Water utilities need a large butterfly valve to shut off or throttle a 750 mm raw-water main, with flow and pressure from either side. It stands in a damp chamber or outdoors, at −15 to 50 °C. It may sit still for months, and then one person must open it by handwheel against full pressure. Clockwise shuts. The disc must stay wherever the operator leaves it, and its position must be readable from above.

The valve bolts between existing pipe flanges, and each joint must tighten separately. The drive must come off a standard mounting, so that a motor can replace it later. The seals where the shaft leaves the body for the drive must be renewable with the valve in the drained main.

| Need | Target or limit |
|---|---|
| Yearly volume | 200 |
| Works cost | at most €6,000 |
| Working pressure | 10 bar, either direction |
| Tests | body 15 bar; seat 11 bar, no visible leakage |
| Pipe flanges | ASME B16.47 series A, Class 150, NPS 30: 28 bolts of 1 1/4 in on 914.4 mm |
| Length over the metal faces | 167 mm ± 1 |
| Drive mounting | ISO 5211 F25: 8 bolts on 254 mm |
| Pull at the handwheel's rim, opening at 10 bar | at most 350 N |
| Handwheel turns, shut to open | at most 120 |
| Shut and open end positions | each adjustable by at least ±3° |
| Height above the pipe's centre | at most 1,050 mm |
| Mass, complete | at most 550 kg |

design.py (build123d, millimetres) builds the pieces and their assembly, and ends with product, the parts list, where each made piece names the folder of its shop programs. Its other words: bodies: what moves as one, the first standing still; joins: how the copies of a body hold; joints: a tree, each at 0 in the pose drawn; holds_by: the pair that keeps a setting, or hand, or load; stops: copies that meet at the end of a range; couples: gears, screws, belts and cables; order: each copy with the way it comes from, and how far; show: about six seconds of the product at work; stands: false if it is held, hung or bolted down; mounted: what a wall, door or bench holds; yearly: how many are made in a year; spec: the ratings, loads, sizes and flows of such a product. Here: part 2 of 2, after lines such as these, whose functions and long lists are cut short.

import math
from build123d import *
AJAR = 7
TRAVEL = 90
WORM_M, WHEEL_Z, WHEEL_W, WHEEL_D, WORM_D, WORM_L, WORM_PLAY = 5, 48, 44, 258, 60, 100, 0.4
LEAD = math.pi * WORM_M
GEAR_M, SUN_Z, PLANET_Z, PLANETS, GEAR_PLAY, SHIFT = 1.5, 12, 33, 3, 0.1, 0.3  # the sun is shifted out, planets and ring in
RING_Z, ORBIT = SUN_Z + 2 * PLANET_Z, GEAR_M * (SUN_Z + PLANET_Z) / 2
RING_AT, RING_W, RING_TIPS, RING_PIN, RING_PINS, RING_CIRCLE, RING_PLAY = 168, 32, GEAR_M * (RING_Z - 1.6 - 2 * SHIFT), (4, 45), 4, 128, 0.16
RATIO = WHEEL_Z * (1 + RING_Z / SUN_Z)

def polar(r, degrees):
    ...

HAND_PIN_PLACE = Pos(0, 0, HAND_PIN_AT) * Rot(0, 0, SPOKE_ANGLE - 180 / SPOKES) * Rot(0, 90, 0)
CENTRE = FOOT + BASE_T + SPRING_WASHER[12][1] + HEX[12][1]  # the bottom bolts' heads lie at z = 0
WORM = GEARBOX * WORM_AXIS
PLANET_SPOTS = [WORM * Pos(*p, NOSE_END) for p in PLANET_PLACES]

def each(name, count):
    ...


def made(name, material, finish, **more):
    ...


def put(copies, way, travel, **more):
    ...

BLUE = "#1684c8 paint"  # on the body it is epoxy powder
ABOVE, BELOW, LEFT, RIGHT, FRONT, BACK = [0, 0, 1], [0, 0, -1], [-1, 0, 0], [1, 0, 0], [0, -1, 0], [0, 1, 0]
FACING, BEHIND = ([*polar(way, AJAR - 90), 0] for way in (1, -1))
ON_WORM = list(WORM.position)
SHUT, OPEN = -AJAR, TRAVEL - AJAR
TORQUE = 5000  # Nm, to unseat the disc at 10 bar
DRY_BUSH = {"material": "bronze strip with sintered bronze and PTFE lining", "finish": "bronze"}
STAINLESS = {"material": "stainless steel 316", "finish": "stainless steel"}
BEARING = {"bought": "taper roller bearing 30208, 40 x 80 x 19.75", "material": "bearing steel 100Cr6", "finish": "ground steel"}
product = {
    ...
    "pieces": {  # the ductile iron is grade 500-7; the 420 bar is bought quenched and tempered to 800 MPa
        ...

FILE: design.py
        **made("Worm shaft", "steel C45", "steel"),
        **made("Cap shim", "stainless steel 304", "stainless steel"),
        **made("End cap", "ductile iron", BLUE),
        **made("Drum", "ductile iron", BLUE),
        **made("Ring gear", "steel C45", "steel"),
        **made("Drum lid", "cast iron", BLUE),
        **made("Carrier", "steel C45", "steel"),
        **made("Planet", "case-hardening steel 16MnCr5", "steel"),

        **made("Planet pin", "alloy steel 42CrMo4", "steel"),
        **made("Input shaft", "alloy steel 42CrMo4", "blackened steel"),  # painted between lid and handwheel once both are on
        **made("Handwheel", "cast iron", BLUE),
        "Shaft bush": {"bought": "self-lubricating wrapped composite bush 63.5 x 68.26 x 120.65, bronze-backed PTFE", **DRY_BUSH},
        "Gland bush": {"bought": "self-lubricating wrapped composite bush 63.5 x 68.26 x 50.8, bronze-backed PTFE", **DRY_BUSH},
        "Pin washer": {"bought": "spring lock washer M12, DIN 127 B, stainless A4", **STAINLESS},
        "Pin nut": {"bought": "ISO4032 M12", **STAINLESS},
        "Gland screw": {"bought": "ISO4762 M8x30", **STAINLESS},
        "Shaft O-ring": {"bought": "ORING 63x5", "material": "rubber NBR"},
        "Gland O-ring": {"bought": "ORING 78x4", "material": "rubber NBR"},
        "Cover O-ring": {"bought": "ORING 85x4", "material": "rubber EPDM"},
        "Hub O-ring": {"bought": "ORING 93x4", "material": "rubber NBR"},
        "Shaft key": {"bought": "parallel key DIN6885 A 18 x 11 x 110, steel C45", "material": "steel C45", "finish": "bright steel"},
        "Carrier key": {"bought": "parallel key DIN6885 A 10 x 8 x 45, steel C45", "material": "steel C45", "finish": "bright steel"},
        "Bearing outer ring": {**BEARING, "grams": 139},
        "Bearing inner ring": {**BEARING, "grams": 281},
        "Planet bush": {"bought": "wrapped composite bush 16 x 18 x 25", "material": "mild steel strip with sintered bronze and PTFE lining", "finish": "tin-plated steel"},
        "Pilot bush": {"bought": "wrapped composite bush 12 x 14 x 12", "material": "mild steel strip with sintered bronze and PTFE lining", "finish": "tin-plated steel"},
        "Lid bush": {"bought": "flanged sintered bush 30 x 38 x 25, flange 46 x 4", "material": "sintered bronze SINT-A50, oil-soaked", "finish": "bronze"},
        "Lip seal": {"bought": "rotary shaft seal 30 x 47 x 7, type A, nbr", "material": "rubber", "finish": "black rubber"},
        "Ring pin": {"bought": "slotted spring pin ISO 8752 4 x 45, heavy duty, 11.24 kN", "material": "spring steel", "finish": "oiled spring steel"},
        "Handwheel pin": {"bought": "slotted spring pin ISO 8752 8 x 50, heavy duty, 42.76 kN", "material": "spring steel", "finish": "oiled spring steel"},
        **{name: {"bought": f"spring lock washer M{size}, DIN 127 B", "material": "zinc steel", "finish": "zinc steel"} for name, size in (
            ("Mounting washer", 16), ("Bottom washer", 12), ("Cap washer", 8), ("Drum washer", 8), ("Cover washer", 6), ("Lid washer", 6), ("Pointer washer", 6))},
        **{name: {"bought": size} for name, size in (  # stop and cap bolts are class 10.9, drum screws 12.9, the others 8.8
            ("Bottom bolt", "ISO4017 M12x40"), ("Mounting bolt", "ISO4017 M16x60"), ("Stop bolt", "ISO4017 M20x120"), ("Lock nut", "ISO4035 M20"), ("Cover bolt", "ISO4017 M6x20"),
            ("Lid bolt", "ISO4017 M6x20"), ("Pointer bolt", "ISO4017 M6x12"), ("Cap bolt", "ISO4017 M8x30"), ("Drum screw", "ISO4762 M8x30"))},
    },
    "bodies": {
        "frame": ["Body-1"],
        "handwheel": ["Handwheel-1", "Handwheel pin-1", "Input shaft-1"],
        "worm": ["Worm shaft-1", "Carrier-1", "Carrier key-1", "Pilot bush-1", *each("Bearing inner ring", 2), *each("Planet pin", PLANETS)],
        **{f"planet {k}": [f"Planet-{k}", f"Planet bush-{k}"] for k in (1, 2, 3)},
        "disc": ["Disc-1", "Upper shaft-1", "Lower shaft-1", "Worm wheel-1", "Pointer-1", *each("Disc pin", 3), *each("Pin washer", 3), *each("Pin nut", 3),
                 *each("Shaft key", 2), *each("Hub O-ring", 2), *each("Pointer washer", 2), *each("Pointer bolt", 2)],
    },
    "joins": [  # the gearbox's faces, the pointer and the threads that open into the case also take liquid gasket
        ["Liner-1", "Body-1", "overmould"],
        *[[copy, "Disc-1", "press"] for copy in each("Disc pin", 3)],  # a taper: it lets go at one knock once the nut is off
        *[[copy, "Body-1", "press"] for copy in each("Shaft bush", 2)], ["Gland bush-1", "Gland-1", "press"],
        *[[copy, "Worm shaft-1", "press"] for copy in ("Pilot bush-1", *each("Bearing inner ring", 2))],  # the rings are shrunk on warm
        *[[copy, seat, "press"] for copy in each("Ring pin", RING_PINS) for seat in ("Ring gear-1", "Drum-1")],
        *[[copy, "Carrier-1", "press"] for copy in each("Planet pin", PLANETS)],
        *[[f"Planet bush-{k}", f"Planet-{k}", "press"] for k in (1, 2, 3)],
        ["Lid bush-1", "Drum lid-1", "press"], ["Lip seal-1", "Drum lid-1", "press"],  # bought bushes, seal and spring pins come oversize and are drawn as fitted
        ["Handwheel pin-1", "Handwheel-1", "press"], ["Handwheel pin-1", "Input shaft-1", "press"],
    ],
    "joints": [
        {"name": "handwheel", "type": "hinge", "on": "frame", "moves": "handwheel", "at": ON_WORM, "axis": LEFT, "range": [SHUT * RATIO, OPEN * RATIO]},
        {"name": "worm", "type": "hinge", "on": "frame", "moves": "worm", "at": ON_WORM, "axis": LEFT},
        *[{"name": f"planet {k + 1}", "type": "hinge", "on": "worm", "moves": f"planet {k + 1}", "at": list(at.position), "axis": LEFT} for k, at in enumerate(PLANET_SPOTS)],
        {"name": "disc", "type": "hinge", "on": "frame", "moves": "disc", "at": [0, 0, CENTRE], "axis": ABOVE, "range": [SHUT, OPEN], "holds_by": ["Worm shaft-1", "Worm wheel-1"]},
    ],
    "couples": [
        {"follows": "worm", "drive": "handwheel", "ratio": SUN_Z / (SUN_Z + RING_Z), "between": ["Planet-1", "Input shaft-1"]},
        *[{"follows": f"planet {k}", "drive": "worm", "ratio": -RING_Z / PLANET_Z, "between": [f"Planet-{k}", "Ring gear-1"]} for k in (1, 2, 3)],
        {"follows": "disc", "drive": "worm", "ratio": 1 / WHEEL_Z, "between": ["Worm wheel-1", "Worm shaft-1"]},
    ],
    # Each stop bolt can be set 5 degrees either way and is then locked by its nut; here both are fixed
    "stops": [{"joint": "disc", "at": SHUT, "between": ["Worm wheel-1", "Stop bolt-1"]}, {"joint": "disc", "at": OPEN, "between": ["Worm wheel-1", "Stop bolt-2"]}],
    "order": [
        {"put": ["Body-1"]},
        put("Liner-1", FRONT, 180), put("Shaft bush-1", ABOVE, 280), put("Shaft bush-2", BELOW, 170), put("Disc-1", FRONT, 180),
        put("Upper shaft-1", ABOVE, 420), put("Lower shaft-1", BELOW, 310), put(each("Disc pin", 3), FACING, 160), put(each("Pin washer", 3), BEHIND, 25), put(each("Pin nut", 3), BEHIND, 25),
        {"group": "gland", "steps": [{"put": ["Gland-1"]}, put("Gland bush-1", BELOW, 55), put("Shaft O-ring-1", ABOVE, 20), put("Gland O-ring-1", BELOW, 55)]},
        put("@gland", ABOVE, 220), put(each("Gland screw", 4), ABOVE, 50),
        put("Thrust pad-1", BELOW, 20), put("Cover O-ring-1", BELOW, 10), put("Bottom cover-1", BELOW, 30), put(each("Bottom washer", 4), BELOW, 10), put(each("Bottom bolt", 4), BELOW, 45),
        put("Shaft key-1", [*polar(1, AJAR), 0], 15), put("Shaft key-2", [*polar(-1, AJAR), 0], 15),
        put("Gear housing-1", ABOVE, 130),
        *[{"put": each(name, 8)[half], "path": [[0, 0, -65], [0, way, 0]]} for name in ("Mounting washer", "Mounting bolt") for half, way in ((slice(4), 250), (slice(4, 8), -300))],
        {"group": "wheel", "steps": [{"put": ["Worm wheel-1"]}, put("Hub O-ring-1", BELOW, 20), put("Hub O-ring-2", ABOVE, 20)]}, put("@wheel", ABOVE, 150),
        {"group": "worm", "steps": [{"put": ["Worm shaft-1"]}, put("Pilot bush-1", LEFT, 15)]}, put("@worm", RIGHT, 310, lead=LEAD, at=ON_WORM),
        put(["Bearing inner ring-1", "Bearing outer ring-1"], LEFT, 80), put(["Bearing inner ring-2", "Bearing outer ring-2"], RIGHT, 40),
        put("Cap shim-1", RIGHT, 10), put("End cap-1", RIGHT, 30), put(each("Cap washer", 6), RIGHT, 10), put(each("Cap bolt", 6), RIGHT, 35),
        {"group": "ring", "steps": [{"put": ["Ring gear-1"]}, put(each("Ring pin", RING_PINS), LEFT, 50)]},
        {"group": "drum", "steps": [{"put": ["Drum-1"]}, put("@ring", LEFT, 70)]},
        put("Carrier key-1", ABOVE, 15), put("@drum", LEFT, 60), put(each("Drum washer", 6), LEFT, 85), put(each("Drum screw", 6), LEFT, 115),
        {"group": "planets", "steps": [
            {"put": ["Carrier-1"]},
            *[step for k in (1, 2, 3) for step in (put(f"Planet-{k}", LEFT, 30), put(f"Planet bush-{k}", LEFT, 30), put(f"Planet pin-{k}", LEFT, 45))]]},
        put("@planets", LEFT, 110), put("Input shaft-1", LEFT, 70),
        {"group": "lid", "steps": [{"put": ["Drum lid-1"]}, put("Lid bush-1", RIGHT, 55), put("Lip seal-1", LEFT, 10)]}, put("@lid", LEFT, 170),
        put(each("Lid washer", 8), LEFT, 10), put(each("Lid bolt", 8), LEFT, 25), put("Handwheel-1", LEFT, 50), put("Handwheel pin-1", list(Plane(WORM * HAND_PIN_PLACE).z_dir), 55),
        put("Top cover-1", ABOVE, 30), put(each("Cover washer", 8), ABOVE, 10), put(each("Cover bolt", 8), ABOVE, 25),

        put("Pointer-1", ABOVE, 10), put(each("Pointer washer", 2), ABOVE, 10), put(each("Pointer bolt", 2), ABOVE, 15),
        *[step for k in (1, 2) for step in ({"group": f"stop {k}", "steps": [{"put": [f"Stop bolt-{k}"]}, put(f"Lock nut-{k}", FRONT, 110)]}, put(f"@stop {k}", BACK, 100))],
    ],
    "show": [{"move": {"handwheel": OPEN * RATIO}, "seconds": 3}, {"move": {"handwheel": SHUT * RATIO}, "seconds": 3}],
    "stands": False,
    "mounted": ["Body-1"],
    "spec": {
        "grams": 470000,
        "mates": [["Body-1", "PCD 914.4"], ["Body-1", "PCD 254"]],
        "work": [{"drive": "handwheel", "by": "arm", "out": "disc", "travel": TRAVEL, "newtons": 1000 * TORQUE}],
        "loads": [{"in": "Body-1", "bar": 10}, {"joint": "disc", "newton_metres": TORQUE}],
        "flows": [{"of": "water", "bar": 10, "in": [220, -75, CENTRE], "out": [220, 75, CENTRE], "open": {"handwheel": OPEN * RATIO}, "shut": {"handwheel": SHUT * RATIO}, "bore": 280}],
    },
}
